We rent out collaborative robot arms by the week, and customers work them hard.
We need one standard hollow-shaft rotary joint module, with gearing, motor, brake and drive inside, to rebuild our arms around.

1. Volume is 1,200 a year. The complete module should cost us no more than €1,200.
2. Output: 84 N m rated, 194 N m peak, 20 rpm (120 degrees a second). It swings 20 kg of arm and load at 350 mm, and bears a tilting moment of 260 N m.
3. Our moving link locates on an 85 mm rim, with sixteen M4 bolts on 77 mm. Our fixed link locates on a 110 mm rim, with twelve M4 on 102 mm. All bolts enter from the output side.
4. Nothing may stand outside the 110 mm rim. Length is at most 140 mm without our plugs, and mass at most 3.3 kg.
5. A 12 mm cable bundle passes through the centre and must not touch anything that turns fast. Travel is at least 170 degrees each way.
6. Play is at most 0.2 mm at 350 mm from the axis. The joint knows its angle at switch-on without moving.
7. Supply is 48 V DC, 330 W at most in steady running. It speaks CANopen and Modbus RTU. Power, bus and stop wiring run on from joint to joint.
8. The stop circuit has two 24 V channels. Either one alone must remove drive torque.
9. When power fails, the joint holds its load with a factor of two. A fitter must be able to free it with the electronics dead.
10. It works two shifts indoors, at 5 to 40 °C, inside the arm's shell. Full speed at rated torque lasts up to two minutes, and the joint must protect itself if a customer overdoes it. No grease may reach cables or goods.
11. Our depot must be able to change the drive electronics in 30 minutes with hand tools, without opening anything greased. Plugs of different kinds must not fit each other's outside sockets.

# The design

**What the load asks**

1. *Torque.* 20 kg at 350 mm is 20 × 9.81 × 0.35 = 69 N m. The 194 N m peak leaves 125 N m for acceleration.
2. *Tilting.* 260 N m across an 85 mm roller circle is a couple of 3.1 kN. The output bearing must take this, so that the motor's housing stays light.

**Turning 194 N m inside a 110 mm rim**

3. *A strain wave gear.* A direct drive with an 80 mm rotor, 100 mm long, would need 84 / (2π × 0.04² × 0.1) = 84 kPa of air-gap shear. The motor chosen here works at 28 kPa. A planetary gear with 3 arcminutes of play gives 0.3 mm at 350 mm, over the limit. I buy a size 25 hat-type unit, ratio 101, complete with crossed roller bearing. Its faces match both links.
4. *Everything on one axis.* A 76 mm motor beside the cable tube would reach at least 84 mm from the axis, and the rim allows 55. From the front come gear, motor, brake, encoders and drive: 126 mm in all.
5. *The load stays in front.* The link bolts pass through the output disc and circular spline into the bearing's inner ring. The fixed link's bolts pass through the outer ring and the flexspline's brim into the housing flange. With 3.5 kN a bolt and friction of 0.15, the output joint grips 16 × 3,500 × 0.15 × 0.0385 = 323 N m and the fixed one 321 N m. Six M2.5 screws hold the gear to the housing until the link is on.

**Motor, shaft and heat**

6. *Motor.* 20 rpm × 101 is 2,020 rpm. With 72% gear efficiency and 0.09 N m of seal drag, the joint needs 84 / (101 × 0.72) + 0.09 = 1.25 N m rated and 2.76 N m peak. A frameless motor of 1.44 and 2.9 N m gives 98 and 204 N m at the output.
7. *Heat path.* The stator is bonded over its whole 18 mm stack, with 0.1 mm of heat-conducting epoxy. A 3 mm pin clocks it and backs the bond.
8. *Shaft bearings.* Two 6805 bearings stand 58 mm apart. Gear thrust reaches an estimated 156 N either way and would overcome the rear bearing's 60 N wave spring. A retainer therefore clamps the front bearing, and the rear one floats. The front bearing sits in a boss inside the gear's hat, which uses length that is otherwise empty. The wave generator's hub presses on this bearing's inner ring. With a 0.6 mm chamfer the hub's face would measure 28.8 mm, over the bearing's 28 mm abutment. I order it with 1.25 mm, which leaves 27.5 mm, and check that on the gear maker's drawing.

**Holding and freeing the arm**

9. *Brake on the motor shaft.* Twice the load is 137 N m. At the output, a two-faced disc of 40 mm mean radius and friction 0.35 would need 4.9 kN of spring force, which its coil must overcome. On the motor shaft 1.4 N m is enough. A bought 2 N m brake holds 2 × 101 = 202 N m.
10. *Dead drive.* A 12 V battery on a release socket lifts the brake. The load's 69 N m can then drive the gear backwards and drop the arm, so the battery's lead has a spring-return button that lifts the brake only while it is held, and the load must be propped before anyone presses it. Battery, button and 2-pin plug are one ready-made lead in the fitter's kit, and the module is not released without it. The model has only the socket yet.

**Cables and angle through the middle**

11. *A tube that turns with the output.* Its 14 mm bore takes the bundle, and 1 mm of air separates it from the motor shaft. It also carries the output angle to the rear. An encoder at the front would need wires past the gear; here two magnet rings face opposite sides of one sensor board, 0.4 mm from their chips.
12. *Gaps set by gauge.* Each encoder hub slides 0.5 mm and is locked by set screws, so the long chain of lengths does not enter the gap.

**Keeping grease in**

13. Lip seals stand at the output bearing, the motor shaft, and between shaft and tube. The last runs on a hardened sleeve at π × 0.019 × 2,000 / 60 = 2 m/s, too fast for the bare aluminium tube. O-rings close the disc, the tube flange and the brim's rear face.

**Electronics the depot can reach**

14. The drive board is outermost, under a cover with four screws. One screw stands 7.5 degrees out of step, so the cover fits one way. Phase, brake and thermistor leads come through closed ducts to plugs on top of the board. Bus, stop, IO and release sockets have 6, 4, 3 and 2 pins; power uses XT30.
15. Either stop channel blocks the drive pulses. One also cuts the supply of gate drivers and brake.
16. Thermistors in the case and winding lower the current, from 60 °C and 100 °C.

**Making, at 1,200 a year and €1,200**

17. *Housing, carrier, cover:* aluminium 6061, turned from bar and milled. A die-casting tool at an assumed €25,000 adds €21 to each first-year housing, and the seats still need turning. Behind the stator the housing wall is 2 mm, since the arm's load does not pass there.
18. *Output disc:* aluminium 7075, turned and drilled. *Centre insert:* stainless 303, turned.
19. *Tube:* aluminium 6061, turned and hard anodised. *Seal sleeve:* 100Cr6, hardened and plunge ground.
20. *Motor shaft:* 42CrMo4, turned, with ground seats and a hardened seal land. *Nut and brake hub:* C45, turned.
21. *Retainer:* 1.5 mm stainless 304, laser cut. *Encoder hubs:* aluminium, turned. *Boards:* FR4. *Thermal pad:* die-cut silicone.
22. *Bought:* gear, motor, brake, bearings, seals, magnet rings, connectors and fasteners.

**Assembly**

23. Press the pin into the housing and bond in the stator. Fit shaft seal, front bearing and retainer.
24. Press the rotor on the shaft and guide both in from behind.
25. Fit the gear from the front, the brake hub from behind, then the shaft nut.
26. Build spring, rear bearing and brake into the carrier. Draw the leads through, lift the brake electrically and screw the carrier on.
27. Lock the motor encoder against its gauge. Fit disc, tube and insert.
28. Fit the sensor board, lock the output encoder on a feeler gauge, then fit drive board, plugs and cover.

For service, the arm's cables are first drawn out of the tube, since the cover and the drive board are closed rings round it. The outside plugs, the cover, three inner plugs and four screws then free the board. The encoder gaps stay set.

**Check against the brief**

- Cost: not costed. Bar-turned pieces, a gear bought with its bearing, and one board for both encoders serve it; quotes must still be added up against €1,200.
- Torque and speed: to be tested; calculated at 98 and 204 N m, 20 rpm. The peak needs 194 / (101 × 2.81) = 68% gear efficiency. Get the maker's figure at 5 °C and the torque ratings first; if they fall short, motor or gear must change.
- Payload: to be tested with the torque; 69 N m static.
- Tilting moment, 260 N m: to be tested; it rests on the gear unit's rating.
- Link faces: met, 85 mm rim with 16 M4 on 77 mm and 110 mm rim with 12 M4 on 102 mm, all from the front.
- Rim and length: met, 110 mm and 126 mm of 140.
- Mass: to be tested. I aimed at 2.6 kg, but the pieces add up to about 3.0 kg.
- Cable passage: met, 14 mm for a 12 mm bundle. Travel: the joint is endless and the cables set the limit. That they bear 170 degrees of twist each way isn't shown; work out their free length.
- Play: to be tested.
- Angle at switch-on: met, by an absolute encoder on the output.
- 330 W: to be tested. Output takes 176 W, and gear and seals 87 W, which leaves 67 W for motor, brake and drive.
- Bus languages: to be tested. Both buses have their transceivers on the drive board; the firmware must still prove itself.
- Wiring on from joint to joint: met for bus and stop. For power it is missed beyond two joints at full load, since each draws 7 A and the sockets carry 15 A. Longer chains need a second feed or a shared power limit. The model has neither; how many joints the arm works hard at once must settle which.
- Two-channel stop: to be tested.
- Holding: met, 202 N m against 137. Freeing with a dead drive: to be tested, with the battery's lead and its button on the release socket.
- Two-minute bursts: to be tested. At most 154 W × 120 s = 18 kJ warms 3 kg by about 11 K. Rated torque at full speed is not a continuous duty; the joint slows itself.
- Two shifts at 5 to 40 °C: not shown. Gear and seal life, and the steady heat inside the shell, must be calculated from the arm's duty.
- Grease: to be tested, above all where the bearing's rings meet the circular spline and the brim's front face, since neither joint has an O-ring. Specify a sealant for both.
- Board change in 30 minutes: to be tested, with the time for drawing out the arm's cables. The gear stays closed. Outside sockets of different kinds: met, by pin count and XT30.

Weak spots still open:

- The rear is open at its sockets and relies on the arm's shell against dust; the buyer must say how tight that is.
- Plugging in a live supply may lift the bus to an estimated 95 V, against parts rated at 100 V. A lower surge clamp or a pre-charging plug must widen that margin. Measure it on the first article, with the supply at its highest.

design.py (build123d, millimetres) builds the pieces and their assembly, and ends with product, the parts list, where each made piece names the folder of its shop programs. Its other words: bodies: what moves as one, the first standing still; joins: how the copies of a body hold; joints: a tree, each at 0 in the pose drawn; couples: gears, screws, belts and cables; cables: drawn only; order: each copy with the way it comes from, and how far; show: about six seconds of the product at work; stands: false if it is held, hung or bolted down; mounted: what a wall, door or bench holds; part_of: the larger machine; yearly: how many are made in a year; spec: the ratings, loads, sizes and flows of such a product; drives: what moves each axis; tools: tool points with their payload; unit: two parts of one bought reducer or screw. Part 1 of 2:

FILE: design.py
"""Integrated hollow-shaft robot joint, size 25: strain wave gear, frameless motor, brake, two encoders and servo drive."""
import math
from collections import namedtuple

from build123d import *


# A station (_Z) is a distance behind the output face. Angles run clockwise from the top, seen from the output.
Pattern = namedtuple("Pattern", "circle count first odd", defaults=[0])  # odd: how far the last one stands out of step
FRONT, REAR = 180, 0  # the side from which a hole or screw enters

# ---- Outside
FLANGE_D, OUTPUT_D, BODY_D, BORE_D = 110, 85, 98, 14
SPLINE_Z, INNER_RING_Z, OUTER_RING_Z, BRIM_Z, FLANGE_Z, BODY_Z, CARRIER_Z, COVER_Z, LENGTH = 6.5, 16.5, 17.5, 35, 38, 46, 94, 104, 126
RECESS_D, RECESS, INSERT_D, INSERT_T = 66, 0.4, 34, 2
EDGE, LEAD_IN = 0.4, 0.5
OUTPUT_TURN, ROTOR_TURN = 61.75, 180
OUTPUT_HOLES = Pattern(77, 16, 0)  # standard face: size 25 hat-type output, 16 x M4 on 77
FLANGE_HOLES = Pattern(102, 12, 0)  # standard face: size 25 hat-type flange, 12 x M4 on 102
OUTPUT_SCREWS, INSERT_SCREWS = Pattern(OUTPUT_HOLES.circle, 8, 33.75), Pattern(25, 6, 0)
CARRIER_SCREWS = Pattern(92, 8, 30)
SINK_D, SINK = 6, 3.3  # counterbores and rim notches for M3 heads
SEAL_POCKETS, SEAL_POCKET = Pattern(90, 18, 6.5), (1.5, 3, 0.6)  # moulded in the output seal's face
INSERT_SINK_D, INSERT_HEAD_D, INSERT_SCREW_L = 4.2, 4, 6
INSERT_TAP, INSERT_DRILLED = 3.2, 4  # blind, so that no grease passes the tube's O-ring

# ---- Threads and fits
PITCH = {2: 0.4, 2.5: 0.45, 3: 0.5, 4: 0.7}
TAP_DRILL = {2: 1.6, 2.5: 2.05, 3: 2.5, 4: 3.3}
CLEAR = {2: 2.4, 2.5: 2.9, 3: 3.4, 4: 4.5}
POINT, MOUTH = 140, 0.2  # drill point; chamfer at a hole's mouth
SLIP, PILOT, SPIGOT, SEAT, PRESS = 0.02, 0.04, 0.1, 0.01, 0.04  # play: sliding, pilot, the cover's spigot; interference: bearing seat, press
CENTRING, PUSH = 0.01, 0.005  # play of the gear's pilot and of the ground seats; with the carrier's pilot (H6/h5) the wave generator runs out by 0.03 at worst
DOWEL_D, DOWEL_L, DOWEL_HOLE, DOWEL_DRILL, DOWEL_DRILLED = 3, 8, 4.2, 2.8, 4.8
DOWEL_TIGHT, DOWEL_FREE = DOWEL_D - 0.02, DOWEL_D + 0.1  # the dowels only clock; the pilots centre

# ---- Gear unit, hat type, ratio 101
RATIO = 101
FLEX_D, FLEX_WALL, MESH_D, TEETH_Z, TEETH_W = 61.3, 0.4, 63.7, 8.3, 11.7
WAVE_Z, WAVE_W, PLUG_D, OVAL, PLUG_WEB_Z = 9, 9, 45.2, 0.3, 20
ROLLER_D, ROLLERS, ROLLER_Z = 6, Pattern(85, 40, 0), 28.5
OUTPUT_SEAL = (84, 94, 4.5)
DISC_PILOT_D, DISC_PILOT, GEAR_PILOT_D, GEAR_PILOT = 66, 1, 90, 1.6
CORD, GROOVE_W, GROOVE = 1, 1.35, 0.8  # O-rings, squeezed 20%
DISC_RING_D, BRIM_RING_D, BRIM_GROOVE_W = 68, 92, 1.5
GEAR_SCREWS, GEAR_SINK_D, GEAR_SINK = Pattern(103.4, 6, 15), 5, 2.7
GEAR_DOWEL, DISC_DOWEL = Pattern(GEAR_SCREWS.circle, 1, 45), Pattern(OUTPUT_HOLES.circle, 1, 11.25)

# ---- Output tube and the hard sleeve on which its lip seal runs
TUBE_D, TUBE_FLANGE_T, DISC_HUB_D, DISC_HUB_Z = 17, 1.5, 31, 9
TUBE_PLAY, SLEEVE_PRESS = 0.06, 0.03  # as turned; the hard anodising adds 0.025 to the tube
SLEEVE_D, SLEEVE_END_Z, SLEEVE_LEAD, SLEEVE_ANGLE = 19, 13.5, 1.3, 15
TUBE_Z = RECESS + INSERT_T
POCKET_Z = TUBE_Z + TUBE_FLANGE_T

# ---- Motor shaft and its bearings
BEARING, TUBE_BEARING = (25, 37, 7), (TUBE_D, 26, 5)  # 6805 and 6803: bore, outside, width
SHAFT_SEAL, TUBE_SEAL = (28, 35, 4), (SLEEVE_D, 25, 3)
SHAFT_Z, SHAFT_BORE, SHAFT_HOLLOW, SHAFT_HOLLOW_Z, NUT_THREAD, NUT_PITCH, RELIEF_W = 14, 19, 20.5, 40, 24, 1, 1.6
NUT_Z, NUT_D, NUT_SLOTS, NUT_SLOT_W, NUT_SLOT_L = 9.6, 32, Pattern(28.6, 4, 45), 5, 4
FRONT_BEARING_Z, REAR_BEARING_Z, BOSS_D, SHOULDER_D = 31, 89, 53, 33.6
RETAINER_T, RETAINER_SCREWS, RETAINER_TAP = 1.5, Pattern(45, 4, 45), 7.5
NIP = 0.15  # the front bearing stands proud of its boss, so that the retainer clamps even the narrowest ring against the gear's thrust; screws at 0.2 N m
BOSS_Z = FRONT_BEARING_Z + NIP
WALL_Z, WALL_T, RIM_D = 40, 3, 84
KEY_W, KEY_L, KEY_SUNK, GEAR_KEY_Z, BRAKE_KEY_Z = 3, 8, 1.8, 26, 83.5
SPRING_GAP, SPRING_T, LIP_D = 1.3, 0.4, 31
FLOATING_SEAT_D = BEARING[1] + SLIP  # G7: the rear bearing slides in it under the wave spring

# ---- Frameless motor, 12 slots and 10 poles
STATOR_D, STATOR_BORE, STACK_Z, STACK, END_TURN, POTTING_D = 76, 44, 48, 18, 4, 73
SLOTS, TOOTH_W, COIL_T, COIL_R = 12, 6, 2.8, (23.6, 33.6)
ROTOR_BORE, YOKE_D, ROTOR_D, POLES, COLLAR_D = 30, 38, 43, 10, 33
ROTOR_Z, ROTOR_L = STACK_Z - 1, STACK + 2
BOND = 0.1  # heat-conducting epoxy over the whole stack, cured at 80 C so that a warm housing doesn't pull on it
STATOR_PIN_ANGLE, STATOR_PIN_L, STATOR_PIN_SUNK, STATOR_GROOVE = 180, 12, 0.3, 1.5  # a dowel through the wall clocks the stack and takes its torque
SEAT_D, SEAT_END_Z = STATOR_D + 2 * BOND, STACK_Z + STACK
ROOM_D, HOLLOW_D, HOLLOW_Z = 86, 94, 83  # the carrier's pilot in the housing, and the thin wall behind the stator's seat
RUN_OUT_D, RUN_OUT_W = 96.6, 3.15  # groove behind the flange for the taps and the link's bolts

BRAKE_D, BRAKE_BORE, BRAKE_Z, MAGNET_L, ARMATURE_T, PLATE_T, BRAKE_GAP = 66, 38, 71.5, 10.5, 2.3, 1.7, 0.05  # the gap lies on each side of the disc
WEB_Z, WEB_T, BRAKE_PILOT, BRAKE_TAP = 88.5, 3, 1, 6  # the brake is piloted in the carrier's web and screwed to it on the bench
PLATE_BORE = 35  # the brake's plate keeps the rear bearing and its spring in the carrier
BRAKE_COIL, BRAKE_SCREWS, BRAKE_SPRINGS = (43, 53, 8.5), Pattern(60, 3, 110), Pattern(59.5, 4, 5)
BRAKE_HUB_Z, BRAKE_HUB_BORE, BRAKE_HUB_D, BRAKE_HUB_FLATS, BRAKE_HUB_COLLAR = 78, 26, 34, 30, 5
BRAKE_HUB_NOSE_D = 28  # standard face: the 6805's shaft abutment, 27 to 28, which bears on the inner ring only
LINING_Z = BRAKE_Z + MAGNET_L + ARMATURE_T + BRAKE_GAP
LINING_T, SPACER_L = WEB_Z - PLATE_T - BRAKE_GAP - LINING_Z, WEB_Z - PLATE_T - BRAKE_Z - MAGNET_L

# ---- Carrier, encoders and boards
CARRIER_BORE, CARRIER_BOSS_D, CARRIER_BOSS_Z, DECK_Z, COVER_BORE = 78, 43, 98.5, 106.5, 94
CARRIER_TAP, CARRIER_DOWEL = 8.5, Pattern(CARRIER_SCREWS.circle, 1, 97.5)
CARRIER_FACE_Z, SPIGOT_L, SPIGOT_NOSE_D = WEB_Z - BRAKE_PILOT, 2.5, ROOM_D - 0.4
LEAD_R, LEAD_SLOT_W, LEAD_SLOT_L, LEAD_WALL, CARRIER_FILLET = 38, 7, 14, 2, 4.5  # two closed ducts keep the leads off the motor's encoder
SIGNAL_DUCT, PHASE_DUCT = 24, 72
LEAD_NOTCHES = [(SIGNAL_DUCT, 35, 12), (PHASE_DUCT, 33, 8)]  # in both boards: angle, root radius, width
LEAD_BEND = {1: 3.5, 1.8: 5.8}  # by the lead's diameter
SET_ANGLES, FLAT, SHAFT_FLAT_W, TUBE_FLAT_W = (0, 90), 0.2, 3, 5  # two set screws to a hub, the first on a flat
ACCESS_D, ACCESS_PLUG_L = 4, 6  # the holes that reach the motor hub's set screws, and their plugs
BOARD_D, SENSOR_BOARD_T, DRIVE_BOARD_T, SENSOR_BOARD_BORE, DRIVE_BOARD_BORE = 90, 1.2, 1.6, 20, 28
STANDOFFS, STANDOFF_L, STANDOFF_TAP, BOARD_HOLE = Pattern(83.5, 4, 38), 6, 6, 2.7
SCALE_D, SCALE_BORE, SCALE_T, SENSOR_GAP, SENSOR_T, SENSOR_R = 56, 41, 1, 0.4, 0.9, 24.3
HUB_DISC_T, HUB_STEP, HUB_WALL, MOTOR_HUB_L, OUTPUT_HUB_L, MOTOR_HUB_BORE = 1.2, 0.8, 4, 4, 5, 24
SCALE_OFF = SENSOR_T + SENSOR_GAP + SCALE_T  # from a face of the sensor board to the back of its magnet ring
MOTOR_SCALE_Z, OUTPUT_SCALE_Z = DECK_Z - SCALE_OFF, DECK_Z + SENSOR_BOARD_T + SCALE_OFF
HUB_TRAVEL = 0.5  # no shoulder fixes a hub: it slides until its ring meets a gauge, and is locked there
MOTOR_SET_Z = MOTOR_SCALE_Z - HUB_DISC_T - MOTOR_HUB_L / 2
OUTPUT_SET_Z = OUTPUT_SCALE_Z + HUB_DISC_T + OUTPUT_HUB_L / 2
DRIVE_BOARD_Z = DECK_Z + SENSOR_BOARD_T + STANDOFF_L
BOARD_TOP_Z = DRIVE_BOARD_Z + DRIVE_BOARD_T
# Places on the boards: x, y and turn. Each kind of outside socket has its own number of pins, and all latches face the rim
FETS = [(-15 + 6 * k, 21, 0) for k in range(6)]
POWER_SOCKETS, BUS_SOCKETS, STOP_SOCKETS = [(-37.5, y, 0) for y in (-3.5, 3.5)], [(x, -39.5, 180) for x in (-6.1, 6.1)], [(39.5, y, -90) for y in (-4.9, 4.9)]
IO_SOCKET, RELEASE_SOCKET, STACK_PLUG = (-38.5, -11.2, 90), (-38.5, 10.5, 90), (0, -35, 0)
MOTOR_SOCKET = (-4.5, 36.5, 0)  # the three inner sockets lie on the drive board's top, with their mouths toward the ducts
BRAKE_SOCKET, THERMISTOR_SOCKET = [(*tuple((Rot(0, 0, SIGNAL_DUCT) * Pos(28.5, aside)).position)[:2], SIGNAL_DUCT) for aside in (3.9, -3.8)]
MOTOR_SENSOR, OUTPUT_SENSOR = (-SENSOR_R, 0, 180), (0, -SENSOR_R, 270)  # both turned so that the master track's Hall line lies outward
FET_T, PAD_T, PAD_SQUEEZE, PAD_SEAT, PAD, PAD_CORNER = 1, 2.5, 0.6, 0.7, (36, 6), 1.6  # the stack under the pad scatters by 0.3
PHASE_PITCH, POWER_PITCH, PIN_HOLE, GH_PITCH, MOTOR_SOCKET_H, MOTOR_PLUG_H, GH_SOCKET_H, GH_PLUG_H = 3.5, 5, 1.8, 1.25, 9, 6, 4.2, 3
PHASE_TAIL, PHASE_HOLE, PEG_AHEAD, PEG_SPAN, PEG_HOLE = 4.2, 1.9, 1.3, 13, 1  # MR30PW: its pins behind the shell, and its two pegs

# ---- Rear cover
COVER_END_T, COVER_ROOM_D, COVER_BOSS_D, COVER_HOLE_D, LOBE_R, COVER_FILLET = 2, 93.5, 31, 18, 4, 4.5
COVER_SCREWS, COVER_SINK, COVER_TAP, NOTCH_R = Pattern(88, 4, 52.5, odd=7.5), 6, 7.5, 7  # one screw and its lobe out of step: the cover goes on one way only
PEDESTAL_Z, PEDESTAL_RIM = BOARD_TOP_Z + FET_T + PAD_T - PAD_SQUEEZE - PAD_SEAT, 1.2
WINDOWS, WINDOW_R, WINDOW_Z = {0: 22, 180: 35, 270: 30}, 29.5, 118  # angle and width
VENTS, VENT_R, VENT_W, VENT_ARC = (205, 295), 25, 4, 40


# ---- Sections and holes

def measured_from(station, rows):
    """Rows of a turned section, (diameter, station, chamfer), moved to the piece's own origin."""
    return [(row[0], round(row[1] - station, 3), *row[2:]) for row in rows]


def corners(rows):
    """The section's corners as (radius, z), with its chamfers cut."""
    plain, out = [Vector(row[0] / 2, row[1]) for row in rows], []
    for k, (row, here) in enumerate(zip(rows, plain)):
        near = (plain[k - 1], plain[(k + 1) % len(rows)])
        out += [here + (other - here).normalized() * row[2] for other in near] if len(row) > 2 else [here]
    return [(round(p.X, 4), round(p.Y, 4)) for p in out]


def section(rows):
    with BuildSketch(Plane.XZ) as sketch:
        Polygon(*corners(rows), align=None)
    return sketch.sketch


def ring(bore, outside, length, z=0, edge=None):
    """Rows of a plain ring."""
    broken = (edge,) if edge else ()
    return [(bore, z, *broken), (outside, z, *broken), (outside, z + length, *broken), (bore, z + length, *broken)]


def around(pattern, z=0, side=REAR):
    angles = [pattern.first + 360 * k / pattern.count + pattern.odd * (k == pattern.count - 1) for k in range(pattern.count)]
    return [Rot(0, 0, angle) * Pos(pattern.circle / 2, 0, z) * Rot(side, 0, 0) for angle in angles]


def outward(radius, z, angle):
    return Rot(0, 0, angle) * Pos(radius, 0, z) * Rot(0, 90, 0)


def radial(radius, z, turn=0):
    """Places on the set screws' lines."""
    return [outward(radius, z, turn + angle) for angle in SET_ANGLES]


def set_screws(shaft, z):
    on_round = radial(shaft / 2 + HUB_WALL, z)
    return [on_round[0] * Pos(0, 0, -FLAT), on_round[1]]


def spot(place, z, side=REAR):
    return Pos(place[0], place[1], z) * Rot(0, 0, place[2]) * Rot(side, 0, 0)


def point(d):
    """The length of a drill's point."""
    return d / 2 / math.tan(math.radians(POINT / 2))


def drill_depth(d, depth):
    """How deep a blind thread is drilled."""
    return depth + 3 * PITCH[d]


def hole(*steps, mouth=MOUTH, tip=0):
    """A stepped hole from z = 0 downward: (diameter, depth) for each step."""
    rows, top = [(0, 0), (steps[0][0] + 2 * mouth, 0)], mouth
    for d, depth in steps:
        rows += [(d, -top), (d, -depth)]
        top = depth
    with BuildPart() as cutter:
        revolve(section(list(dict.fromkeys(rows + [(0, -top - tip)]))), Axis.Z)
    return cutter.part


def tapped(d, depth):
    return hole((d, depth), (TAP_DRILL[d], drill_depth(d, depth)), tip=point(TAP_DRILL[d]))


def dowel_hole(d):
    return hole((d, DOWEL_HOLE), (DOWEL_DRILL, DOWEL_DRILLED), tip=point(DOWEL_DRILL))


def flat(shaft, z, width):
    """What a set screw's flat takes off a shaft."""
    with BuildPart() as cutter:
        with Locations((shaft / 2 - FLAT, 0, z)):
            Box(2, shaft, width, align=(Align.MIN, Align.CENTER, Align.CENTER))
    return cutter.part


# ---- Made pieces

OUTPUT_DISC = [
    (INSERT_D, RECESS, 0.2), (RECESS_D - 2 * RECESS, RECESS), (RECESS_D, 0), (OUTPUT_D, 0, EDGE), (OUTPUT_D, SPLINE_Z, 0.2),
    (DISC_PILOT_D - PILOT, SPLINE_Z), (DISC_PILOT_D - PILOT, SPLINE_Z + DISC_PILOT, EDGE), (DISC_HUB_D, SPLINE_Z + DISC_PILOT),
    (DISC_HUB_D, DISC_HUB_Z, EDGE), (SLEEVE_D, DISC_HUB_Z, 0.3), (SLEEVE_D, POCKET_Z + GROOVE_W, 0.3), (SLEEVE_D + 2 * GROOVE, POCKET_Z + GROOVE_W),
    (SLEEVE_D + 2 * GROOVE, POCKET_Z, 0.2), (INSERT_D, POCKET_Z)]


def make_output_disc():
    with BuildPart() as disc:
        revolve(section(OUTPUT_DISC), Axis.Z)
        with Locations(*around(OUTPUT_HOLES, 0, FRONT)):
            add(hole((CLEAR[4], SPLINE_Z)), mode=Mode.SUBTRACT)
        with Locations(*around(OUTPUT_SCREWS, 0, FRONT)):
            add(hole((SINK_D, SINK), (CLEAR[3], SPLINE_Z), mouth=0), mode=Mode.SUBTRACT)
        with Locations(*around(INSERT_SCREWS, POCKET_Z, FRONT)):
            add(hole((2, INSERT_TAP), (TAP_DRILL[2], INSERT_DRILLED), tip=point(TAP_DRILL[2])), mode=Mode.SUBTRACT)
        with Locations(*around(DISC_DOWEL, SPLINE_Z)):
            add(dowel_hole(DOWEL_TIGHT), mode=Mode.SUBTRACT)
    return disc.part


CENTRE_INSERT = [(BORE_D, 0, LEAD_IN), (INSERT_D - 0.2, 0, 0.2), (INSERT_D - 0.2, INSERT_T, 0.2), (BORE_D, INSERT_T)]


def make_centre_insert():
    with BuildPart() as insert:
        revolve(section(CENTRE_INSERT), Axis.Z)
        with Locations(*around(INSERT_SCREWS, 0, FRONT)):
            add(hole((CLEAR[2], INSERT_T), mouth=(INSERT_SINK_D - CLEAR[2]) / 2), mode=Mode.SUBTRACT)
    return insert.part


TUBE_END_Z = LENGTH - 0.5
OUTPUT_TUBE = measured_from(TUBE_Z, [
    (BORE_D, TUBE_Z), (INSERT_D - 0.2, TUBE_Z, 0.2), (INSERT_D - 0.2, POCKET_Z, 0.3), (TUBE_D + SLEEVE_PRESS, POCKET_Z), (TUBE_D + SLEEVE_PRESS, SLEEVE_END_Z),
    (TUBE_D - TUBE_PLAY, SLEEVE_END_Z + 1), (TUBE_D - TUBE_PLAY, TUBE_END_Z, LEAD_IN), (BORE_D, TUBE_END_Z, LEAD_IN)])


def make_output_tube():
    """Carries the arm's cables, and the output's angle back to its encoder."""
    with BuildPart() as tube:
        revolve(section(OUTPUT_TUBE), Axis.Z)
        with Locations(*around(INSERT_SCREWS, 0, FRONT)):
            add(hole((CLEAR[2], TUBE_FLANGE_T), mouth=0), mode=Mode.SUBTRACT)
        add(flat(TUBE_D - TUBE_PLAY, OUTPUT_SET_Z - TUBE_Z, TUBE_FLAT_W), mode=Mode.SUBTRACT)
    return tube.part


SLEEVE_L, LAND_D = SLEEVE_END_Z - POCKET_Z, SLEEVE_D - PILOT
SEAL_SLEEVE = [(TUBE_D, 0, 0.3), (LAND_D, 0), (LAND_D, SLEEVE_L - SLEEVE_LEAD), (LAND_D - 2 * SLEEVE_LEAD * math.tan(math.radians(SLEEVE_ANGLE)), SLEEVE_L), (TUBE_D, SLEEVE_L)]


def make_seal_sleeve():
    """Hardened and plunge ground. It centres the tube in the output disc, and its taper opens the lip."""
    with BuildPart() as sleeve:
        revolve(section(SEAL_SLEEVE), Axis.Z)
    return sleeve.part


SHOULDER_Z, FLOOR_Z = FRONT_BEARING_Z + BEARING[2], WALL_Z + WALL_T
HOUSING = measured_from(FLANGE_Z, [
    (BEARING[1], BOSS_Z, LEAD_IN), (BOSS_D, BOSS_Z, EDGE), (BOSS_D, FLANGE_Z - GEAR_PILOT), (GEAR_PILOT_D - CENTRING, FLANGE_Z - GEAR_PILOT, 0.3),
    (GEAR_PILOT_D - CENTRING, FLANGE_Z), (FLANGE_D, FLANGE_Z, EDGE), (FLANGE_D, BODY_Z, EDGE), (RUN_OUT_D, BODY_Z), (RUN_OUT_D, BODY_Z + RUN_OUT_W),
    (BODY_D, BODY_Z + RUN_OUT_W), (BODY_D, CARRIER_Z, 0.2), (ROOM_D, CARRIER_Z, LEAD_IN), (ROOM_D, HOLLOW_Z), (HOLLOW_D, HOLLOW_Z), (HOLLOW_D, SEAT_END_Z),
    (SEAT_D, SEAT_END_Z, LEAD_IN), (SEAT_D, STACK_Z), (POTTING_D + 1, STACK_Z, 0.2),
    (POTTING_D + 1, FLOOR_Z), (SHAFT_SEAL[1], FLOOR_Z, LEAD_IN), (SHAFT_SEAL[1], FLOOR_Z - SHAFT_SEAL[2]), (SHOULDER_D, FLOOR_Z - SHAFT_SEAL[2]),
    (SHOULDER_D, SHOULDER_Z), (BEARING[1], SHOULDER_Z)])


def make_housing():
    with BuildPart() as housing:
        revolve(section(HOUSING), Axis.Z)
        revolve(section(ring(BOSS_D, RIM_D, WALL_Z - FLANGE_Z + GEAR_PILOT, -GEAR_PILOT)), Axis.Z, mode=Mode.SUBTRACT)  # room for the flexspline's diaphragm
        revolve(section(ring(BRIM_RING_D, BRIM_RING_D + 2 * BRIM_GROOVE_W, GROOVE)), Axis.Z, mode=Mode.SUBTRACT)  # holds the brim's O-ring
        with Locations(*around(FLANGE_HOLES, 0, FRONT)):  # the link's bolts come from the front, through the black ring
            add(hole((4, BODY_Z - FLANGE_Z)), mode=Mode.SUBTRACT)
        with Locations(*around(GEAR_SCREWS, BODY_Z - FLANGE_Z)):
            add(hole((GEAR_SINK_D, GEAR_SINK), (CLEAR[2.5], BODY_Z - FLANGE_Z), mouth=0), mode=Mode.SUBTRACT)
        with Locations(*around(RETAINER_SCREWS, BOSS_Z - FLANGE_Z, FRONT)):
            add(tapped(2.5, RETAINER_TAP), mode=Mode.SUBTRACT)
        with Locations(*around(CARRIER_SCREWS, CARRIER_Z - FLANGE_Z)):
            add(tapped(3, CARRIER_TAP), mode=Mode.SUBTRACT)
        with Locations(*around(GEAR_DOWEL, 0, FRONT), *around(CARRIER_DOWEL, CARRIER_Z - FLANGE_Z)):
            add(dowel_hole(DOWEL_TIGHT), mode=Mode.SUBTRACT)
        with Locations(outward(BODY_D / 2, STACK_Z + STACK / 2 - FLANGE_Z, STATOR_PIN_ANGLE)):
            add(hole((DOWEL_TIGHT, STATOR_PIN_L), mouth=0), mode=Mode.SUBTRACT)
    return housing.part


def make_bearing_retainer():
    with BuildPart() as retainer:
        with BuildSketch():
            Circle(BOSS_D / 2)
            Circle(SHOULDER_D / 2, mode=Mode.SUBTRACT)
            with Locations(*around(RETAINER_SCREWS)):
                Circle(CLEAR[2.5] / 2, mode=Mode.SUBTRACT)
        extrude(amount=RETAINER_T)
    return retainer.part


RELIEF_Z, RELIEF_D = PLUG_WEB_Z - RELIEF_W / 2, NUT_THREAD - 1.4 * NUT_PITCH
HUB_SEAT_Z, SHAFT_END_Z = MOTOR_SET_Z - MOTOR_HUB_L / 2 - HUB_TRAVEL, MOTOR_SCALE_Z + 0.3
MOTOR_SHAFT = measured_from(SHAFT_Z, [
    (SHAFT_BORE, SHAFT_Z, 0.3), (NUT_THREAD, SHAFT_Z, 0.7), (NUT_THREAD, RELIEF_Z), (RELIEF_D, RELIEF_Z), (RELIEF_D, RELIEF_Z + RELIEF_W),
    (NUT_THREAD, RELIEF_Z + RELIEF_W), (BEARING[0] - PUSH, RELIEF_Z + RELIEF_W + LEAD_IN), (BEARING[0] - PUSH, FRONT_BEARING_Z - 0.5), (BEARING[0] + SEAT, FRONT_BEARING_Z), (BEARING[0] + SEAT, SHOULDER_Z),
    (SHAFT_SEAL[0], SHOULDER_Z, EDGE), (SHAFT_SEAL[0], ROTOR_Z - 3), (COLLAR_D, ROTOR_Z - 1.5), (COLLAR_D, ROTOR_Z, 0.3), (ROTOR_BORE + PRESS, ROTOR_Z),
    (ROTOR_BORE + PRESS, ROTOR_Z + ROTOR_L, LEAD_IN), (SHAFT_SEAL[0], ROTOR_Z + ROTOR_L), (SHAFT_SEAL[0], BRAKE_HUB_Z, 0.2), (BRAKE_HUB_BORE - PILOT, BRAKE_HUB_Z),
    (BRAKE_HUB_BORE - PILOT, REAR_BEARING_Z - 1), (BEARING[0] - PUSH, REAR_BEARING_Z - 0.3), (BEARING[0] - PUSH, HUB_SEAT_Z - 1),
    (MOTOR_HUB_BORE - PILOT, HUB_SEAT_Z), (MOTOR_HUB_BORE - PILOT, SHAFT_END_Z, EDGE), (SHAFT_HOLLOW, SHAFT_END_Z, 0.3),
    (SHAFT_HOLLOW, SHAFT_HOLLOW_Z), (SHAFT_BORE, SHAFT_HOLLOW_Z - 0.27)])
KEYWAYS = [(BEARING[0] / 2 - KEY_SUNK, GEAR_KEY_Z), (BRAKE_HUB_BORE / 2 - KEY_SUNK, BRAKE_KEY_Z)]  # floor and middle; DIN 6885 A 3 x 3 x 8


def make_motor_shaft():
    with BuildPart() as shaft:
        revolve(section(MOTOR_SHAFT), Axis.Z)
        for floor, z in KEYWAYS:
            with BuildSketch(Plane((floor, 0, z - SHAFT_Z), x_dir=(0, 0, 1), z_dir=(1, 0, 0))):
                SlotOverall(KEY_L, KEY_W)
            extrude(amount=KEY_W, mode=Mode.SUBTRACT)
        add(flat(MOTOR_HUB_BORE - PILOT, MOTOR_SET_Z - SHAFT_Z, SHAFT_FLAT_W), mode=Mode.SUBTRACT)
    return shaft.part


NUT_L, NUT_RELIEF_Z = PLUG_WEB_Z - NUT_Z, TUBE_SEAL[2] + 0.9
SHAFT_NUT = [
    (TUBE_SEAL[1], 0, EDGE), (NUT_D, 0, EDGE), (NUT_D, NUT_L, EDGE), (NUT_THREAD, NUT_L, 0.2), (NUT_THREAD, NUT_RELIEF_Z + RELIEF_W),
    (NUT_THREAD + 0.4, NUT_RELIEF_Z + RELIEF_W), (NUT_THREAD + 0.4, NUT_RELIEF_Z), (SHAFT_BORE + 2, NUT_RELIEF_Z), (SHAFT_BORE + 2, TUBE_SEAL[2]), (TUBE_SEAL[1], TUBE_SEAL[2])]


def make_shaft_nut():
    """Clamps the wave generator and the front bearing on the shaft, and carries the seal that runs on the tube's sleeve."""
    with BuildPart() as nut:
        revolve(section(SHAFT_NUT), Axis.Z)
        with BuildSketch():
            with Locations(*around(NUT_SLOTS)):
                RectangleRounded(2 * NUT_SLOT_W, NUT_SLOT_W, 1.6, align=(Align.MIN, Align.CENTER))
        extrude(amount=NUT_SLOT_L, mode=Mode.SUBTRACT)
    return nut.part


BRAKE_HUB_L = REAR_BEARING_Z - BRAKE_HUB_Z
BRAKE_HUB = [
    (BRAKE_HUB_BORE, 0, 0.3), (BRAKE_HUB_D, 0, EDGE), (BRAKE_HUB_D, WEB_Z - PLATE_T - BRAKE_HUB_Z), (BRAKE_HUB_NOSE_D, WEB_Z - BRAKE_HUB_Z),
    (BRAKE_HUB_NOSE_D, BRAKE_HUB_L, 0.3), (BRAKE_HUB_BORE, BRAKE_HUB_L, 0.2)]
KEY_RISE = KEY_W - KEY_SUNK + 0.1


def make_brake_hub():
    """The friction disc slides on its square, led on by the cone."""
    with BuildPart() as hub:
        revolve(section(BRAKE_HUB), Axis.Z)
        with BuildSketch(Plane.XY.offset(BRAKE_HUB_COLLAR)):
            Circle(BRAKE_HUB_D)
            Rectangle(BRAKE_HUB_FLATS, BRAKE_HUB_FLATS, rotation=45, mode=Mode.SUBTRACT)
        extrude(amount=BRAKE_HUB_L, mode=Mode.SUBTRACT)
        Box(BRAKE_HUB_BORE / 2 + KEY_RISE, KEY_W, BRAKE_HUB_L, align=(Align.MIN, Align.CENTER, Align.MIN), mode=Mode.SUBTRACT)
    return hub.part


SPRING_SEAT_Z = REAR_BEARING_Z + BEARING[2] + SPRING_GAP
CARRIER = measured_from(CARRIER_Z, [
    (FLOATING_SEAT_D, WEB_Z, LEAD_IN), (BRAKE_D + PILOT, WEB_Z), (BRAKE_D + PILOT, CARRIER_FACE_Z, 0.3), (SPIGOT_NOSE_D, CARRIER_FACE_Z, LEAD_IN),
    (SPIGOT_NOSE_D, CARRIER_Z - SPIGOT_L - 1), (ROOM_D - SLIP, CARRIER_Z - SPIGOT_L), (ROOM_D - SLIP, CARRIER_Z), (BODY_D, CARRIER_Z, 0.2), (BODY_D, COVER_Z, 0.3),
    (COVER_BORE - SPIGOT, COVER_Z), (COVER_BORE - SPIGOT, DECK_Z, EDGE), (CARRIER_BOSS_D, DECK_Z), (CARRIER_BOSS_D, CARRIER_BOSS_Z),
    (LIP_D, CARRIER_BOSS_Z, 0.2), (LIP_D, SPRING_SEAT_Z), (FLOATING_SEAT_D, SPRING_SEAT_Z)])


def encoder_room():
    """The carrier's inside, clear of the wall round the two ducts."""
    overrun = math.degrees((LEAD_SLOT_L - LEAD_SLOT_W) / 2 / LEAD_R)
    with BuildSketch() as room:
        Circle(CARRIER_BORE / 2)
        with BuildLine(mode=Mode.PRIVATE) as middle:
            CenterArc((0, 0), LEAD_R, SIGNAL_DUCT - overrun, PHASE_DUCT - SIGNAL_DUCT + 2 * overrun)
        SlotArc(middle.wire(), LEAD_SLOT_W + 2 * LEAD_WALL, mode=Mode.SUBTRACT)
        fillet([v for v in room.vertices() if v.Y > 1 and math.hypot(v.X, v.Y) > LEAD_R], CARRIER_FILLET)
    return room.sketch


def duct(angle):
    with BuildSketch() as slot:
        with Locations(Rot(0, 0, angle) * Pos(LEAD_R, 0)):
            SlotOverall(LEAD_SLOT_L, LEAD_SLOT_W, rotation=90)
    return slot.sketch


def make_carrier():
    """Carries the brake, the rear bearing, the boards and the cover."""
    with BuildPart() as carrier:
        revolve(section(CARRIER), Axis.Z)
        with BuildSketch(Plane.XY.offset(WEB_Z + WEB_T - CARRIER_Z)):
            add(encoder_room())
            Circle(CARRIER_BOSS_D / 2, mode=Mode.SUBTRACT)
        extrude(amount=DECK_Z - WEB_Z - WEB_T, mode=Mode.SUBTRACT)
        with BuildSketch(Plane.XY.offset(COVER_Z - SINK - CARRIER_Z)):  # notches in the rim, for the screw heads
            with Locations(*[place * Pos(SINK_D / 2, 0) for place in around(CARRIER_SCREWS)]):
                SlotCenterToCenter(SINK_D, SINK_D)
        extrude(amount=DECK_Z - COVER_Z + SINK, mode=Mode.SUBTRACT)
        with BuildSketch(Plane.XY.offset(CARRIER_FACE_Z - CARRIER_Z)):  # wide enough for the plugs
            add([duct(SIGNAL_DUCT), duct(PHASE_DUCT)])
        extrude(amount=DECK_Z - CARRIER_FACE_Z, mode=Mode.SUBTRACT)
        with Locations(*around(CARRIER_SCREWS, COVER_Z - SINK - CARRIER_Z)):
            add(hole((CLEAR[3], COVER_Z - SINK - CARRIER_Z), mouth=0), mode=Mode.SUBTRACT)
        with Locations(*around(BRAKE_SCREWS, WEB_Z - CARRIER_Z, FRONT)):
            add(hole((CLEAR[3], WEB_T), mouth=0), mode=Mode.SUBTRACT)
        with Locations(*around(COVER_SCREWS, DECK_Z - CARRIER_Z)):
            add(tapped(3, COVER_TAP), mode=Mode.SUBTRACT)
        with Locations(*around(STANDOFFS, DECK_Z - CARRIER_Z)):
            add(tapped(2.5, STANDOFF_TAP), mode=Mode.SUBTRACT)
        with Locations(*around(CARRIER_DOWEL, 0, FRONT)):
            add(hole((DOWEL_FREE, DOWEL_DRILLED), tip=point(DOWEL_FREE)), mode=Mode.SUBTRACT)
        with Locations(*radial(BODY_D / 2, MOTOR_SET_Z - CARRIER_Z, ROTOR_TURN)):
            add(hole((ACCESS_D, (BODY_D - CARRIER_BORE) / 2 + 1), mouth=0), mode=Mode.SUBTRACT)
    return carrier.part


def hub_rows(bore, length):
    """An encoder hub, from the seat of its magnet ring."""
    end = HUB_DISC_T + length
    return [(bore, -HUB_STEP, 0.3), (SCALE_BORE - 0.05, -HUB_STEP, 0.3), (SCALE_BORE - 0.05, 0), (SCALE_D, 0, 0.2), (SCALE_D, HUB_DISC_T, 0.2),
            (bore + 2 * HUB_WALL, HUB_DISC_T), (bore + 2 * HUB_WALL, end, 0.3), (bore, end, 0.3)]


def encoder_hub(bore, length):
    with BuildPart() as hub:
        revolve(section(hub_rows(bore, length)), Axis.Z)
        with Locations(*radial(bore / 2 + HUB_WALL, HUB_DISC_T + length / 2)):
            add(hole((2.5, HUB_WALL + 1), mouth=0), mode=Mode.SUBTRACT)
    return hub.part


def make_motor_encoder_hub():
    return encoder_hub(MOTOR_HUB_BORE, MOTOR_HUB_L)


def make_output_encoder_hub():
    return encoder_hub(TUBE_D, OUTPUT_HUB_L)


def board_outline(bore):
    with BuildSketch() as board:
        Circle(BOARD_D / 2)
        with Locations(*around(COVER_SCREWS._replace(circle=BOARD_D + 2))):
            Circle(NOTCH_R, mode=Mode.SUBTRACT)
        for angle, root, width in LEAD_NOTCHES:
            with Locations(Rot(0, 0, angle) * Pos(root, 0)):
                RectangleRounded(BOARD_D / 4, width, 2, align=(Align.MIN, Align.CENTER), mode=Mode.SUBTRACT)
        Circle(bore / 2, mode=Mode.SUBTRACT)
    return board.sketch


def circuit_board(bore, thickness, pin_rows=()):
    with BuildPart() as board:
        extrude(board_outline(bore), amount=thickness)
        with Locations(*around(STANDOFFS, thickness)):
            add(hole((BOARD_HOLE, thickness), mouth=0), mode=Mode.SUBTRACT)
        for place, pitch, pins, d in pin_rows:
            with Locations(spot(place, thickness)), GridLocations(pitch, 0, pins, 1):
                add(hole((d, thickness), mouth=0), mode=Mode.SUBTRACT)
    return board.part


def make_sensor_board():
    return circuit_board(SENSOR_BOARD_BORE, SENSOR_BOARD_T)


def make_drive_board():
    x, y, _ = MOTOR_SOCKET
    return circuit_board(DRIVE_BOARD_BORE, DRIVE_BOARD_T, [
        ((x - MOTOR_SOCKET_H / 2 - PHASE_TAIL, y, 90), PHASE_PITCH, 3, PHASE_HOLE), ((x + PEG_AHEAD, y, 90), PEG_SPAN, 2, PEG_HOLE),
        *[(place, POWER_PITCH, 2, PIN_HOLE) for place in POWER_SOCKETS]])


def make_thermal_pad():
    with BuildPart() as pad:
        with BuildSketch():
            RectangleRounded(*PAD, PAD_CORNER)
        extrude(amount=PAD_T)
    return pad.part


CEILING_Z = LENGTH - COVER_END_T
REAR_COVER = measured_from(COVER_Z, [
    (COVER_BORE, COVER_Z, EDGE), (BODY_D, COVER_Z, 0.3), (BODY_D, LENGTH, LEAD_IN), (COVER_HOLE_D, LENGTH, EDGE), (COVER_HOLE_D, PEDESTAL_Z + TUBE_BEARING[2] + 0.8),
    (TUBE_BEARING[1] - 2.5, PEDESTAL_Z + TUBE_BEARING[2] + 0.8), (TUBE_BEARING[1] - 2.5, PEDESTAL_Z + TUBE_BEARING[2]), (TUBE_BEARING[1] + SLIP, PEDESTAL_Z + TUBE_BEARING[2]),
    (TUBE_BEARING[1] + SLIP, PEDESTAL_Z, EDGE), (COVER_SCREWS.circle - 2 * LOBE_R - 1, PEDESTAL_Z), (COVER_SCREWS.circle - 2 * LOBE_R - 1, DECK_Z), (COVER_BORE, DECK_Z)])


def cover_room():
    """The cover's inside, between the four screw lobes."""
    with BuildSketch() as room:
        Circle(COVER_ROOM_D / 2)
        with Locations(*around(COVER_SCREWS)):
            Circle(LOBE_R, mode=Mode.SUBTRACT)
        fillet([v for v in room.vertices() if abs(v.Y) > 1], COVER_FILLET)
    return room.sketch


def pad_seat(more=0.1):
    with BuildSketch() as seat:
        with Locations((0, FETS[0][1])):
            RectangleRounded(PAD[0] + 2 * more, PAD[1] + 2 * more, PAD_CORNER + more)
    return seat.sketch


def cover_island():
    """The bearing's boss, drawn out to the pedestal that cools the transistors."""
    radius, foot = COVER_BOSS_D / 2, (PAD[0] / 2 + PEDESTAL_RIM, FETS[0][1] + PAD[1] / 2 + PEDESTAL_RIM)
    slant = math.atan2(foot[1], foot[0]) - math.acos(radius / math.hypot(*foot))
    touch = (radius * math.cos(slant), radius * math.sin(slant))
    with BuildSketch() as island:
        with BuildLine():
            Polyline(touch, (foot[0] + 0.6, foot[1]), (-foot[0] - 0.6, foot[1]), (-touch[0], touch[1]))
            ThreePointArc((-touch[0], touch[1]), (0, -radius), touch)
        make_face()
        fillet(island.vertices().group_by(Axis.Y)[-1], PAD_CORNER + PEDESTAL_RIM)
    return island.sketch


def make_rear_cover():
    with BuildPart() as cover:
        revolve(section(REAR_COVER), Axis.Z)
        with BuildSketch(Plane.XY.offset(WINDOW_Z - COVER_Z)):  # cut-outs for the plugs
            for angle, width in WINDOWS.items():
                with Locations(Rot(0, 0, angle) * Pos(WINDOW_R, 0)):
                    RectangleRounded(BODY_D / 3, width, COVER_FILLET, align=(Align.MIN, Align.CENTER))
            for angle in VENTS:
                with BuildLine(mode=Mode.PRIVATE) as vent:
                    CenterArc((0, 0), VENT_R, angle, VENT_ARC)
                SlotArc(vent.wire(), VENT_W)
        extrude(amount=LENGTH - WINDOW_Z, mode=Mode.SUBTRACT)
        with BuildSketch(Plane.XY.offset(DECK_Z - COVER_Z)):
            add(cover_room())
            add(cover_island(), mode=Mode.SUBTRACT)
        extrude(amount=CEILING_Z - DECK_Z, mode=Mode.SUBTRACT)
        extrude(Pos(0, 0, PEDESTAL_Z - COVER_Z) * pad_seat(), amount=PAD_SEAT, mode=Mode.SUBTRACT)
        with Locations(*around(COVER_SCREWS, LENGTH - COVER_Z)):
            add(hole((SINK_D, COVER_SINK), (CLEAR[3], LENGTH - DECK_Z), mouth=0), mode=Mode.SUBTRACT)
    return cover.part



def turned(rows):
    with BuildPart() as piece:
        revolve(section(rows), Axis.Z)
    return piece.part


def make_circular_spline():
    width = INNER_RING_Z - SPLINE_Z
    with BuildPart() as spline:
        revolve(section([(DISC_PILOT_D, 0, 0.3), (DISC_RING_D, 0), (DISC_RING_D, GROOVE), (DISC_RING_D + 2 * GROOVE_W, GROOVE), (DISC_RING_D + 2 * GROOVE_W, 0),
                         (OUTPUT_D, 0, 0.2), (OUTPUT_D, width, EDGE), (68, width), (68, TEETH_Z + TEETH_W - SPLINE_Z, 0.3), (MESH_D + 0.1, TEETH_Z + TEETH_W - SPLINE_Z, 0.3),
                         (MESH_D + 0.1, TEETH_Z - SPLINE_Z), (DISC_PILOT_D, TEETH_Z - SPLINE_Z)]), Axis.Z)
        for pattern, d, depth in ((OUTPUT_HOLES, CLEAR[4], width), (OUTPUT_SCREWS, CLEAR[3], width), (DISC_DOWEL, DOWEL_FREE, DOWEL_HOLE)):
            with Locations(*around(pattern, 0, FRONT)):
                add(hole((d, depth)), mode=Mode.SUBTRACT)
    return spline.part


def raceway(d):
    """Where the rollers' vee meets a ring's face of that diameter, and its root."""
    half = ROLLER_D / math.sqrt(2) + 0.02
    side = math.copysign(1, d - ROLLERS.circle)
    wide = half - abs(d - ROLLERS.circle) / 2
    return [(d, ROLLER_Z - wide), (ROLLERS.circle + 2 * side * half, ROLLER_Z), (d, ROLLER_Z + wide)]


def make_output_bearing_inner():
    with BuildPart() as inner:
        revolve(section(measured_from(INNER_RING_Z, [(68, INNER_RING_Z, 0.3), (OUTPUT_SEAL[0], INNER_RING_Z, 0.3), *raceway(OUTPUT_SEAL[0]),
                                                     (OUTPUT_SEAL[0], BRIM_Z - 1, 0.3), (68, BRIM_Z - 1, 1.5)])), Axis.Z)
        for pattern, d in ((OUTPUT_HOLES, 4), (OUTPUT_SCREWS, 3)):
            with Locations(*around(pattern, 0, FRONT)):
                add(hole((d, 8)), mode=Mode.SUBTRACT)
    return inner.part


def make_output_bearing_outer():
    seat, bore = OUTER_RING_Z + OUTPUT_SEAL[2] + 0.2, ROLLERS.circle + 1
    with BuildPart() as outer:
        revolve(section(measured_from(OUTER_RING_Z, [(OUTPUT_SEAL[1], OUTER_RING_Z, 0.3), (FLANGE_D, OUTER_RING_Z, EDGE), (FLANGE_D, BRIM_Z, 0.3), (bore, BRIM_Z, 0.3),
                                                     *raceway(bore)[::-1], (bore, seat), (OUTPUT_SEAL[1], seat)])), Axis.Z)
        with Locations(*around(FLANGE_HOLES, 0, FRONT)):
            add(hole((CLEAR[4], BRIM_Z - OUTER_RING_Z), mouth=0.3), mode=Mode.SUBTRACT)
        for pattern, d, depth in ((GEAR_SCREWS, 2.5, 7.5), (GEAR_DOWEL, DOWEL_FREE, 2)):
            with Locations(*around(pattern, BRIM_Z - OUTER_RING_Z)):
                add(hole((d, depth)), mode=Mode.SUBTRACT)
    return outer.part


def make_crossed_rollers():
    """The rollers, square to each other in turn, strung on their spacers."""
    with BuildPart() as rollers:
        revolve(section(ring(ROLLERS.circle - 0.8, ROLLERS.circle + 0.8, 0.8, -0.4)), Axis.Z)
        with Locations(*[place * Rot(0, 45 if k % 2 else -45, 0) for k, place in enumerate(around(ROLLERS))]):
            Cylinder(ROLLER_D / 2, ROLLER_D - 0.3)
    return rollers.part


def make_flexspline():
    wall, diaphragm, teeth_end = FLEX_D + 2 * FLEX_WALL, BRIM_Z + 0.4, TEETH_Z + TEETH_W
    with BuildPart() as hat:
        revolve(section(measured_from(BRIM_Z, [
            (FLEX_D, TEETH_Z), (MESH_D - 0.1, TEETH_Z, 0.4), (MESH_D - 0.1, teeth_end), (wall, teeth_end + 3), (wall, diaphragm, 1), (GEAR_PILOT_D, diaphragm),
            (GEAR_PILOT_D, BRIM_Z), (FLANGE_D - 0.4, BRIM_Z, 0.2), (FLANGE_D - 0.4, FLANGE_Z, 0.3),
            (GEAR_PILOT_D, FLANGE_Z, 0.3), (GEAR_PILOT_D, diaphragm + FLEX_WALL), (FLEX_D, diaphragm + FLEX_WALL, 1.2)])), Axis.Z)
        for pattern, d in ((FLANGE_HOLES, CLEAR[4]), (GEAR_SCREWS, CLEAR[2.5]), (GEAR_DOWEL, DOWEL_FREE)):
            with Locations(*around(pattern, 0, FRONT)):
                add(hole((d, FLANGE_Z - BRIM_Z), mouth=0), mode=Mode.SUBTRACT)
    return hat.part


def make_wave_generator():
    """The oval plug."""
    with BuildPart() as plug:
        with BuildSketch():
            Ellipse(PLUG_D / 2 + OVAL, PLUG_D / 2 - OVAL)
            Circle(NUT_D / 2 + 3, mode=Mode.SUBTRACT)
        extrude(amount=WAVE_W)
        revolve(section(measured_from(WAVE_Z, [
            (NUT_D + 6, WAVE_Z + WAVE_W), (PLUG_D - 2, WAVE_Z + WAVE_W), (PLUG_D - 2, PLUG_WEB_Z + 3, 1.5), (BEARING[0] + 5, PLUG_WEB_Z + 3),
            (BEARING[0] + 5, FRONT_BEARING_Z, 1.25), (BEARING[0], FRONT_BEARING_Z, 0.3), (BEARING[0], PLUG_WEB_Z), (NUT_D + 6, PLUG_WEB_Z)])), Axis.Z)  # the hub's face, 27.5, bears on the inner ring only
        Box(BEARING[0] / 2 + KEY_RISE, KEY_W, FRONT_BEARING_Z - WAVE_Z, align=(Align.MIN, Align.CENTER, Align.MIN), mode=Mode.SUBTRACT)
    return plug.part


def make_wave_bearing():
    inner, outer = PLUG_D + 3.6, FLEX_D - 3
    with BuildPart() as bearing:
        with BuildSketch():
            Circle((FLEX_D - 0.06) / 2)
            Circle(outer / 2, mode=Mode.SUBTRACT)
            Circle(inner / 2)
            Ellipse(PLUG_D / 2 + OVAL, PLUG_D / 2 - OVAL, mode=Mode.SUBTRACT)
        extrude(amount=WAVE_W)
        with Locations(*around(Pattern((inner + outer) / 2, 23, 5), WAVE_W / 2)):
            Sphere(2.8, rotation=(0, 0, 90))
    return bearing.part


def lip_seal(shaft, bore, width):
    wall, lip = (bore - shaft) / 4, shaft - 0.3
    return turned([(bore, 0, 0.3), (bore, width, 0.3), (bore - wall, width), (bore - wall, 1.2), (shaft + 1.4 * wall, 1.2), (shaft + wall, width - 0.3), (shaft + 0.5, width - 0.3),
                   (lip, width - 1), (shaft + 0.7, 1), (shaft + 0.7, 0), (bore - 2.4 * wall, 0), (bore - 2.3 * wall, 0.2), (bore - 1.1 * wall, 0.2), (bore - wall, 0)])

def make_output_seal():
    with BuildPart() as seal:
        add(lip_seal(*OUTPUT_SEAL))
        with Locations(*around(SEAL_POCKETS)):
            Box(*SEAL_POCKET, align=(Align.CENTER, Align.CENTER, Align.MIN), mode=Mode.SUBTRACT)
    return seal.part


def o_ring(bore):
    with BuildPart() as cord:
        Torus((bore + CORD) / 2, CORD / 2)
    return cord.part


# ---- Bought: motor, brake and wave spring

def make_stator():
    with BuildPart() as core:
        with BuildSketch():
            Circle(STATOR_D / 2)
            Circle(COIL_R[1] + 0.9, mode=Mode.SUBTRACT)
            with PolarLocations(STATOR_BORE / 2 - 1, SLOTS):
                Rectangle(COIL_R[1] + 2.5 - STATOR_BORE / 2, TOOTH_W, align=(Align.MIN, Align.CENTER))
                Rectangle(COIL_R[0] + 1 - STATOR_BORE / 2, TOOTH_W + 3.6, align=(Align.MIN, Align.CENTER))
            Circle(STATOR_BORE / 2, mode=Mode.SUBTRACT)
            with Locations(Rot(0, 0, STATOR_PIN_ANGLE) * Pos(STATOR_D / 2, 0)):  # the keying groove, behind a tooth
                Rectangle(2 * STATOR_GROOVE, DOWEL_FREE, mode=Mode.SUBTRACT)
        extrude(amount=STACK)
    return core.part


def make_stator_coil():
    with BuildPart() as coil:
        with BuildSketch(Plane.YZ):
            RectangleRounded(TOOTH_W + 2 * COIL_T, STACK + 2 * COIL_T, COIL_T)
            Rectangle(TOOTH_W, STACK, mode=Mode.SUBTRACT)
        extrude(amount=COIL_R[1] - COIL_R[0])
    return coil.part


def make_stator_cap():
    """The resin round one end of the winding."""
    inside, bore = COIL_T + 0.1, STATOR_BORE + 0.6
    return turned([(bore, 0), (2 * COIL_R[0] - 0.4, 0), (2 * COIL_R[0] - 0.4, inside), (2 * COIL_R[1] + 1.8, inside), (2 * COIL_R[1] + 1.8, 0),
                   (POTTING_D, 0), (POTTING_D, END_TURN, 0.4), (bore, END_TURN, 0.4)])


def make_rotor_magnet():
    with BuildPart() as magnet:
        revolve(section(ring(YOKE_D, ROTOR_D, ROTOR_L)), Axis.Z, 0.88 * 360 / POLES)
    return magnet.part


def make_brake_body():
    with BuildPart() as body:
        revolve(section(ring(BRAKE_BORE, BRAKE_D, MAGNET_L, edge=0.3)), Axis.Z)
        revolve(section(ring(*BRAKE_COIL, MAGNET_L - BRAKE_COIL[2])), Axis.Z, mode=Mode.SUBTRACT)
        with Locations(*around(BRAKE_SCREWS, MAGNET_L)):  # spacers, which guide the armature
            Cylinder(2.4, SPACER_L, align=(Align.CENTER, Align.CENTER, Align.MIN))
        with Locations(*around(BRAKE_SCREWS, MAGNET_L + SPACER_L)):
            add(hole((CLEAR[3], SPACER_L), (3, SPACER_L + BRAKE_TAP), mouth=0), mode=Mode.SUBTRACT)
        with Locations(*around(BRAKE_SPRINGS, MAGNET_L)):
            add(hole((4.2, BRAKE_COIL[2]), mouth=0), mode=Mode.SUBTRACT)
    return body.part


def brake_plate(bore, thickness, hole_d):
    with BuildPart() as plate:
        revolve(section(ring(bore, BRAKE_D, thickness, edge=0.2)), Axis.Z)
        with Locations(*around(BRAKE_SCREWS, thickness)):
            add(hole((hole_d, thickness), mouth=0), mode=Mode.SUBTRACT)
    return plate.part


def make_brake_disc():
    with BuildPart() as disc:
        with BuildSketch():
            Rectangle(BRAKE_HUB_FLATS + 0.1, BRAKE_HUB_FLATS + 0.1, rotation=45)
            Circle(BRAKE_HUB_D / 2 + 0.3, mode=Mode.INTERSECT)
        square = extrude(amount=LINING_T, mode=Mode.PRIVATE)
        Cylinder(BRAKE_SCREWS.circle / 2 - 3, LINING_T, align=(Align.CENTER, Align.CENTER, Align.MIN))
        add(square, mode=Mode.SUBTRACT)
    return disc.part


def make_wave_spring():
    rise, steps = (SPRING_GAP + 0.2 - SPRING_T) / 2, 6
    with BuildPart() as spring:
        with BuildSketch(Plane.XZ):
            Polygon(*[(x, rise * math.cos(math.pi * x / 12) + side * SPRING_T / 2) for side in (1, -1) for x in range(-24 * side, 25 * side, 12 // steps * side)], align=None)
        extrude(amount=BEARING[1], both=True)
        revolve(section(ring(LIP_D, BEARING[1] - 0.4, 4, -2)), Axis.Z, mode=Mode.INTERSECT)
    return spring.part


# ---- Bought: bearings, fasteners and plugs

def bearing_rings(bore, outside, width):
    wall = 0.32 * (outside - bore)
    return turned(ring(bore, bore + wall, width, edge=0.3)), turned(ring(bore + wall + 0.1, outside, width, edge=0.3))


def socket_screw(rows, top, key, depth):
    with BuildPart() as screw:
        revolve(section(rows), Axis.Z)
        with BuildSketch(Plane.XY.offset(top)):
            RegularPolygon(key / 2, 6, major_radius=False)
        extrude(amount=-depth, mode=Mode.SUBTRACT)
    return screw.part


def cap_screw(d, length):
    head, key = {2.5: (4.5, 2), 3: (5.5, 2.5)}[d]
    return socket_screw([(0, -length), (d, -length, 0.12 * d), (d, 0), (head, 0), (head, d, 0.1 * d), (0, d)], d, key, 0.55 * d)


def make_insert_screw():
    return socket_screw([(0, -INSERT_SCREW_L), (2, -INSERT_SCREW_L, 0.2), (2, 1 - INSERT_HEAD_D / 2), (INSERT_HEAD_D, 0), (0, 0)], 0, 1.3, 0.8)


def make_set_screw():
    return socket_screw([(0, -HUB_WALL), (2.5, -HUB_WALL, 0.3), (2.5, 0), (0, 0)], 0, 1.3, 1.2)


def make_key():
    with BuildPart() as key:
        with BuildSketch(Plane((0, 0, 0), x_dir=(0, 0, 1), z_dir=(1, 0, 0))):
            SlotOverall(KEY_L - SLIP, KEY_W - SLIP)
        extrude(amount=KEY_W)
    return key.part


def dowel_pin(length):
    return turned([(0, 0), (DOWEL_D, 0, 0.3), (DOWEL_D, length, 0.3), (0, length)])


def make_standoff():
    with BuildPart() as standoff:
        with BuildSketch():
            RegularPolygon(2.25, 6, major_radius=False)
        extrude(amount=STANDOFF_L)
        Cylinder(1.25, STANDOFF_L, align=(Align.CENTER, Align.CENTER, Align.MAX))
        with Locations((0, 0, STANDOFF_L)):
            add(hole((2.5, 4.5), mouth=0), mode=Mode.SUBTRACT)
    return standoff.part


def chip(length, width, height):
    with BuildPart() as package:
        Box(length, width, height, align=(Align.CENTER, Align.CENTER, Align.MIN))
    return package.part


def keyed(length, width):
    """A plug's outline: two corners are cut, so that it goes in one way only."""
    with BuildSketch() as outline:
        Rectangle(length, width)
        chamfer(outline.vertices().group_by(Axis.X)[-1], width / 4)
    return outline.sketch


def socket(length, width, height, depth, pins=()):
    with BuildPart() as shell:
        extrude(keyed(length, width), amount=height)
        extrude(Pos(0, 0, height) * keyed(length - 1.2, width - 1.2), amount=-depth, mode=Mode.SUBTRACT)
        for x in pins:
            with Locations((x, 0, height - depth)):
                Cylinder(1, depth - 1, align=(Align.CENTER, Align.CENTER, Align.MIN))
    return shell.part


def plug(length, width, height, depth):
    """From the socket's mouth."""
    with BuildPart() as shell:
        extrude(keyed(length, width), amount=height)
        extrude(keyed(length - 1.2 + SLIP, width - 1.2 + SLIP), amount=-depth)
    return shell.part


def gh(pins):
    """Length and width of a JST GH socket."""
    return 3.25 + GH_PITCH * pins, 4.25


def make_motor_socket():
    """Its pins leave the back and turn down into the board."""
    down = MR30[1] / 2 + DRIVE_BOARD_T + 1
    with BuildPart() as shell:
        add(socket(*MR30, MOTOR_SOCKET_H, 6))
        with Locations(*[(k * PHASE_PITCH, 0, 0) for k in (-1, 0, 1)]):
            Cylinder(0.9, PHASE_TAIL + 1, align=(Align.CENTER, Align.CENTER, Align.MAX))
        with Locations(*[Pos(k * PHASE_PITCH, 0, -PHASE_TAIL) * Rot(90, 0, 0) for k in (-1, 0, 1)]):
            Cylinder(0.8, down, align=(Align.CENTER, Align.CENTER, Align.MIN))
    return shell.part


def lying(place, size, length, ahead=0):
    """The place of a socket that lies on the drive board, mouth along its turn; ahead is measured from its back."""
    return spot(place, BOARD_TOP_Z + size[1] / 2) * Rot(0, 90, 0) * Rot(0, 0, 90) * Pos(0, 0, ahead - length / 2)


MR30, XT30, STACKER = (11.5, 5.2), (10.2, 5.2), (6.8, 3.4)
JOINT = Plane((0, 0, FLANGE_D / 2), x_dir=(0, 0, 1), z_dir=(0, 1, 0)).location
OUTPUT, SHAFT = JOINT * Rot(0, 0, OUTPUT_TURN), JOINT * Rot(0, 0, ROTOR_TURN)


def at(z, side=REAR, frame=JOINT):
    return frame * Pos(0, 0, z) * Rot(side, 0, 0)


if __name__ == "__main__":
    bearing_inner, bearing_outer = bearing_rings(*BEARING)
    tube_inner, tube_outer = bearing_rings(*TUBE_BEARING)
    m3x20, m3x14, m25x14, m25x8, m25x5 = cap_screw(3, 20), cap_screw(3, 14), cap_screw(2.5, 14), cap_screw(2.5, 8), cap_screw(2.5, 5)
    insert_screw, set_screw, key, standoff = make_insert_screw(), make_set_screw(), make_key(), make_standoff()
    dowel, access_plug = dowel_pin(DOWEL_L), turned([(0, -ACCESS_PLUG_L), (ACCESS_D + 0.2, -ACCESS_PLUG_L, LEAD_IN), (ACCESS_D + 0.2, 0, 0.3), (0, 0)])
    coil, cap, magnet = make_stator_coil(), make_stator_cap(), make_rotor_magnet()
    brake_spring, scale_ring = turned(ring(2.8, 4, BRAKE_COIL[2])), turned(ring(SCALE_BORE, SCALE_D, SCALE_T, edge=0.25))
    fet, sensor = chip(5, 6, FET_T), chip(5, 5, SENSOR_T)
    power_socket, gh_socket = socket(*XT30, 10.5, 7, (-POWER_PITCH / 2, POWER_PITCH / 2)), {pins: socket(*gh(pins), GH_SOCKET_H, 3) for pins in (2, 3, 4, 6)}
    assembly = Compound(children=[
        at(FLANGE_Z) * make_housing(),  # Housing-1
        at(CARRIER_Z) * make_carrier(),  # Carrier-1
        at(COVER_Z) * make_rear_cover(),  # Rear cover-1
        OUTPUT * make_output_disc(),  # Output disc-1
        at(RECESS, frame=OUTPUT) * make_centre_insert(),  # Centre insert-1
        at(TUBE_Z, frame=OUTPUT) * make_output_tube(),  # Output tube-1
        at(POCKET_Z, frame=OUTPUT) * make_seal_sleeve(),  # Seal sleeve-1
        at(SHAFT_Z, frame=SHAFT) * make_motor_shaft(),  # Motor shaft-1
        at(NUT_Z) * make_shaft_nut(),  # Shaft nut-1
        at(FRONT_BEARING_Z - RETAINER_T) * make_bearing_retainer(),  # Bearing retainer-1
        at(BRAKE_HUB_Z, frame=SHAFT) * make_brake_hub(),  # Brake hub-1
        at(MOTOR_SCALE_Z, FRONT, SHAFT) * Rot(0, 0, -SET_ANGLES[1]) * make_motor_encoder_hub(),  # Motor encoder hub-1
        at(OUTPUT_SCALE_Z, frame=OUTPUT) * make_output_encoder_hub(),  # Output encoder hub-1
        at(DECK_Z) * make_sensor_board(),  # Sensor board-1
        at(DRIVE_BOARD_Z) * make_drive_board(),  # Drive board-1
        at(BOARD_TOP_Z + FET_T) * Pos(0, FETS[0][1]) * make_thermal_pad(),  # Thermal pad-1
        at(SPLINE_Z, frame=OUTPUT) * make_circular_spline(),  # Circular spline-1
        at(INNER_RING_Z, frame=OUTPUT) * make_output_bearing_inner(),  # Output bearing inner ring-1
        at(OUTER_RING_Z) * make_output_bearing_outer(),  # Output bearing outer ring-1
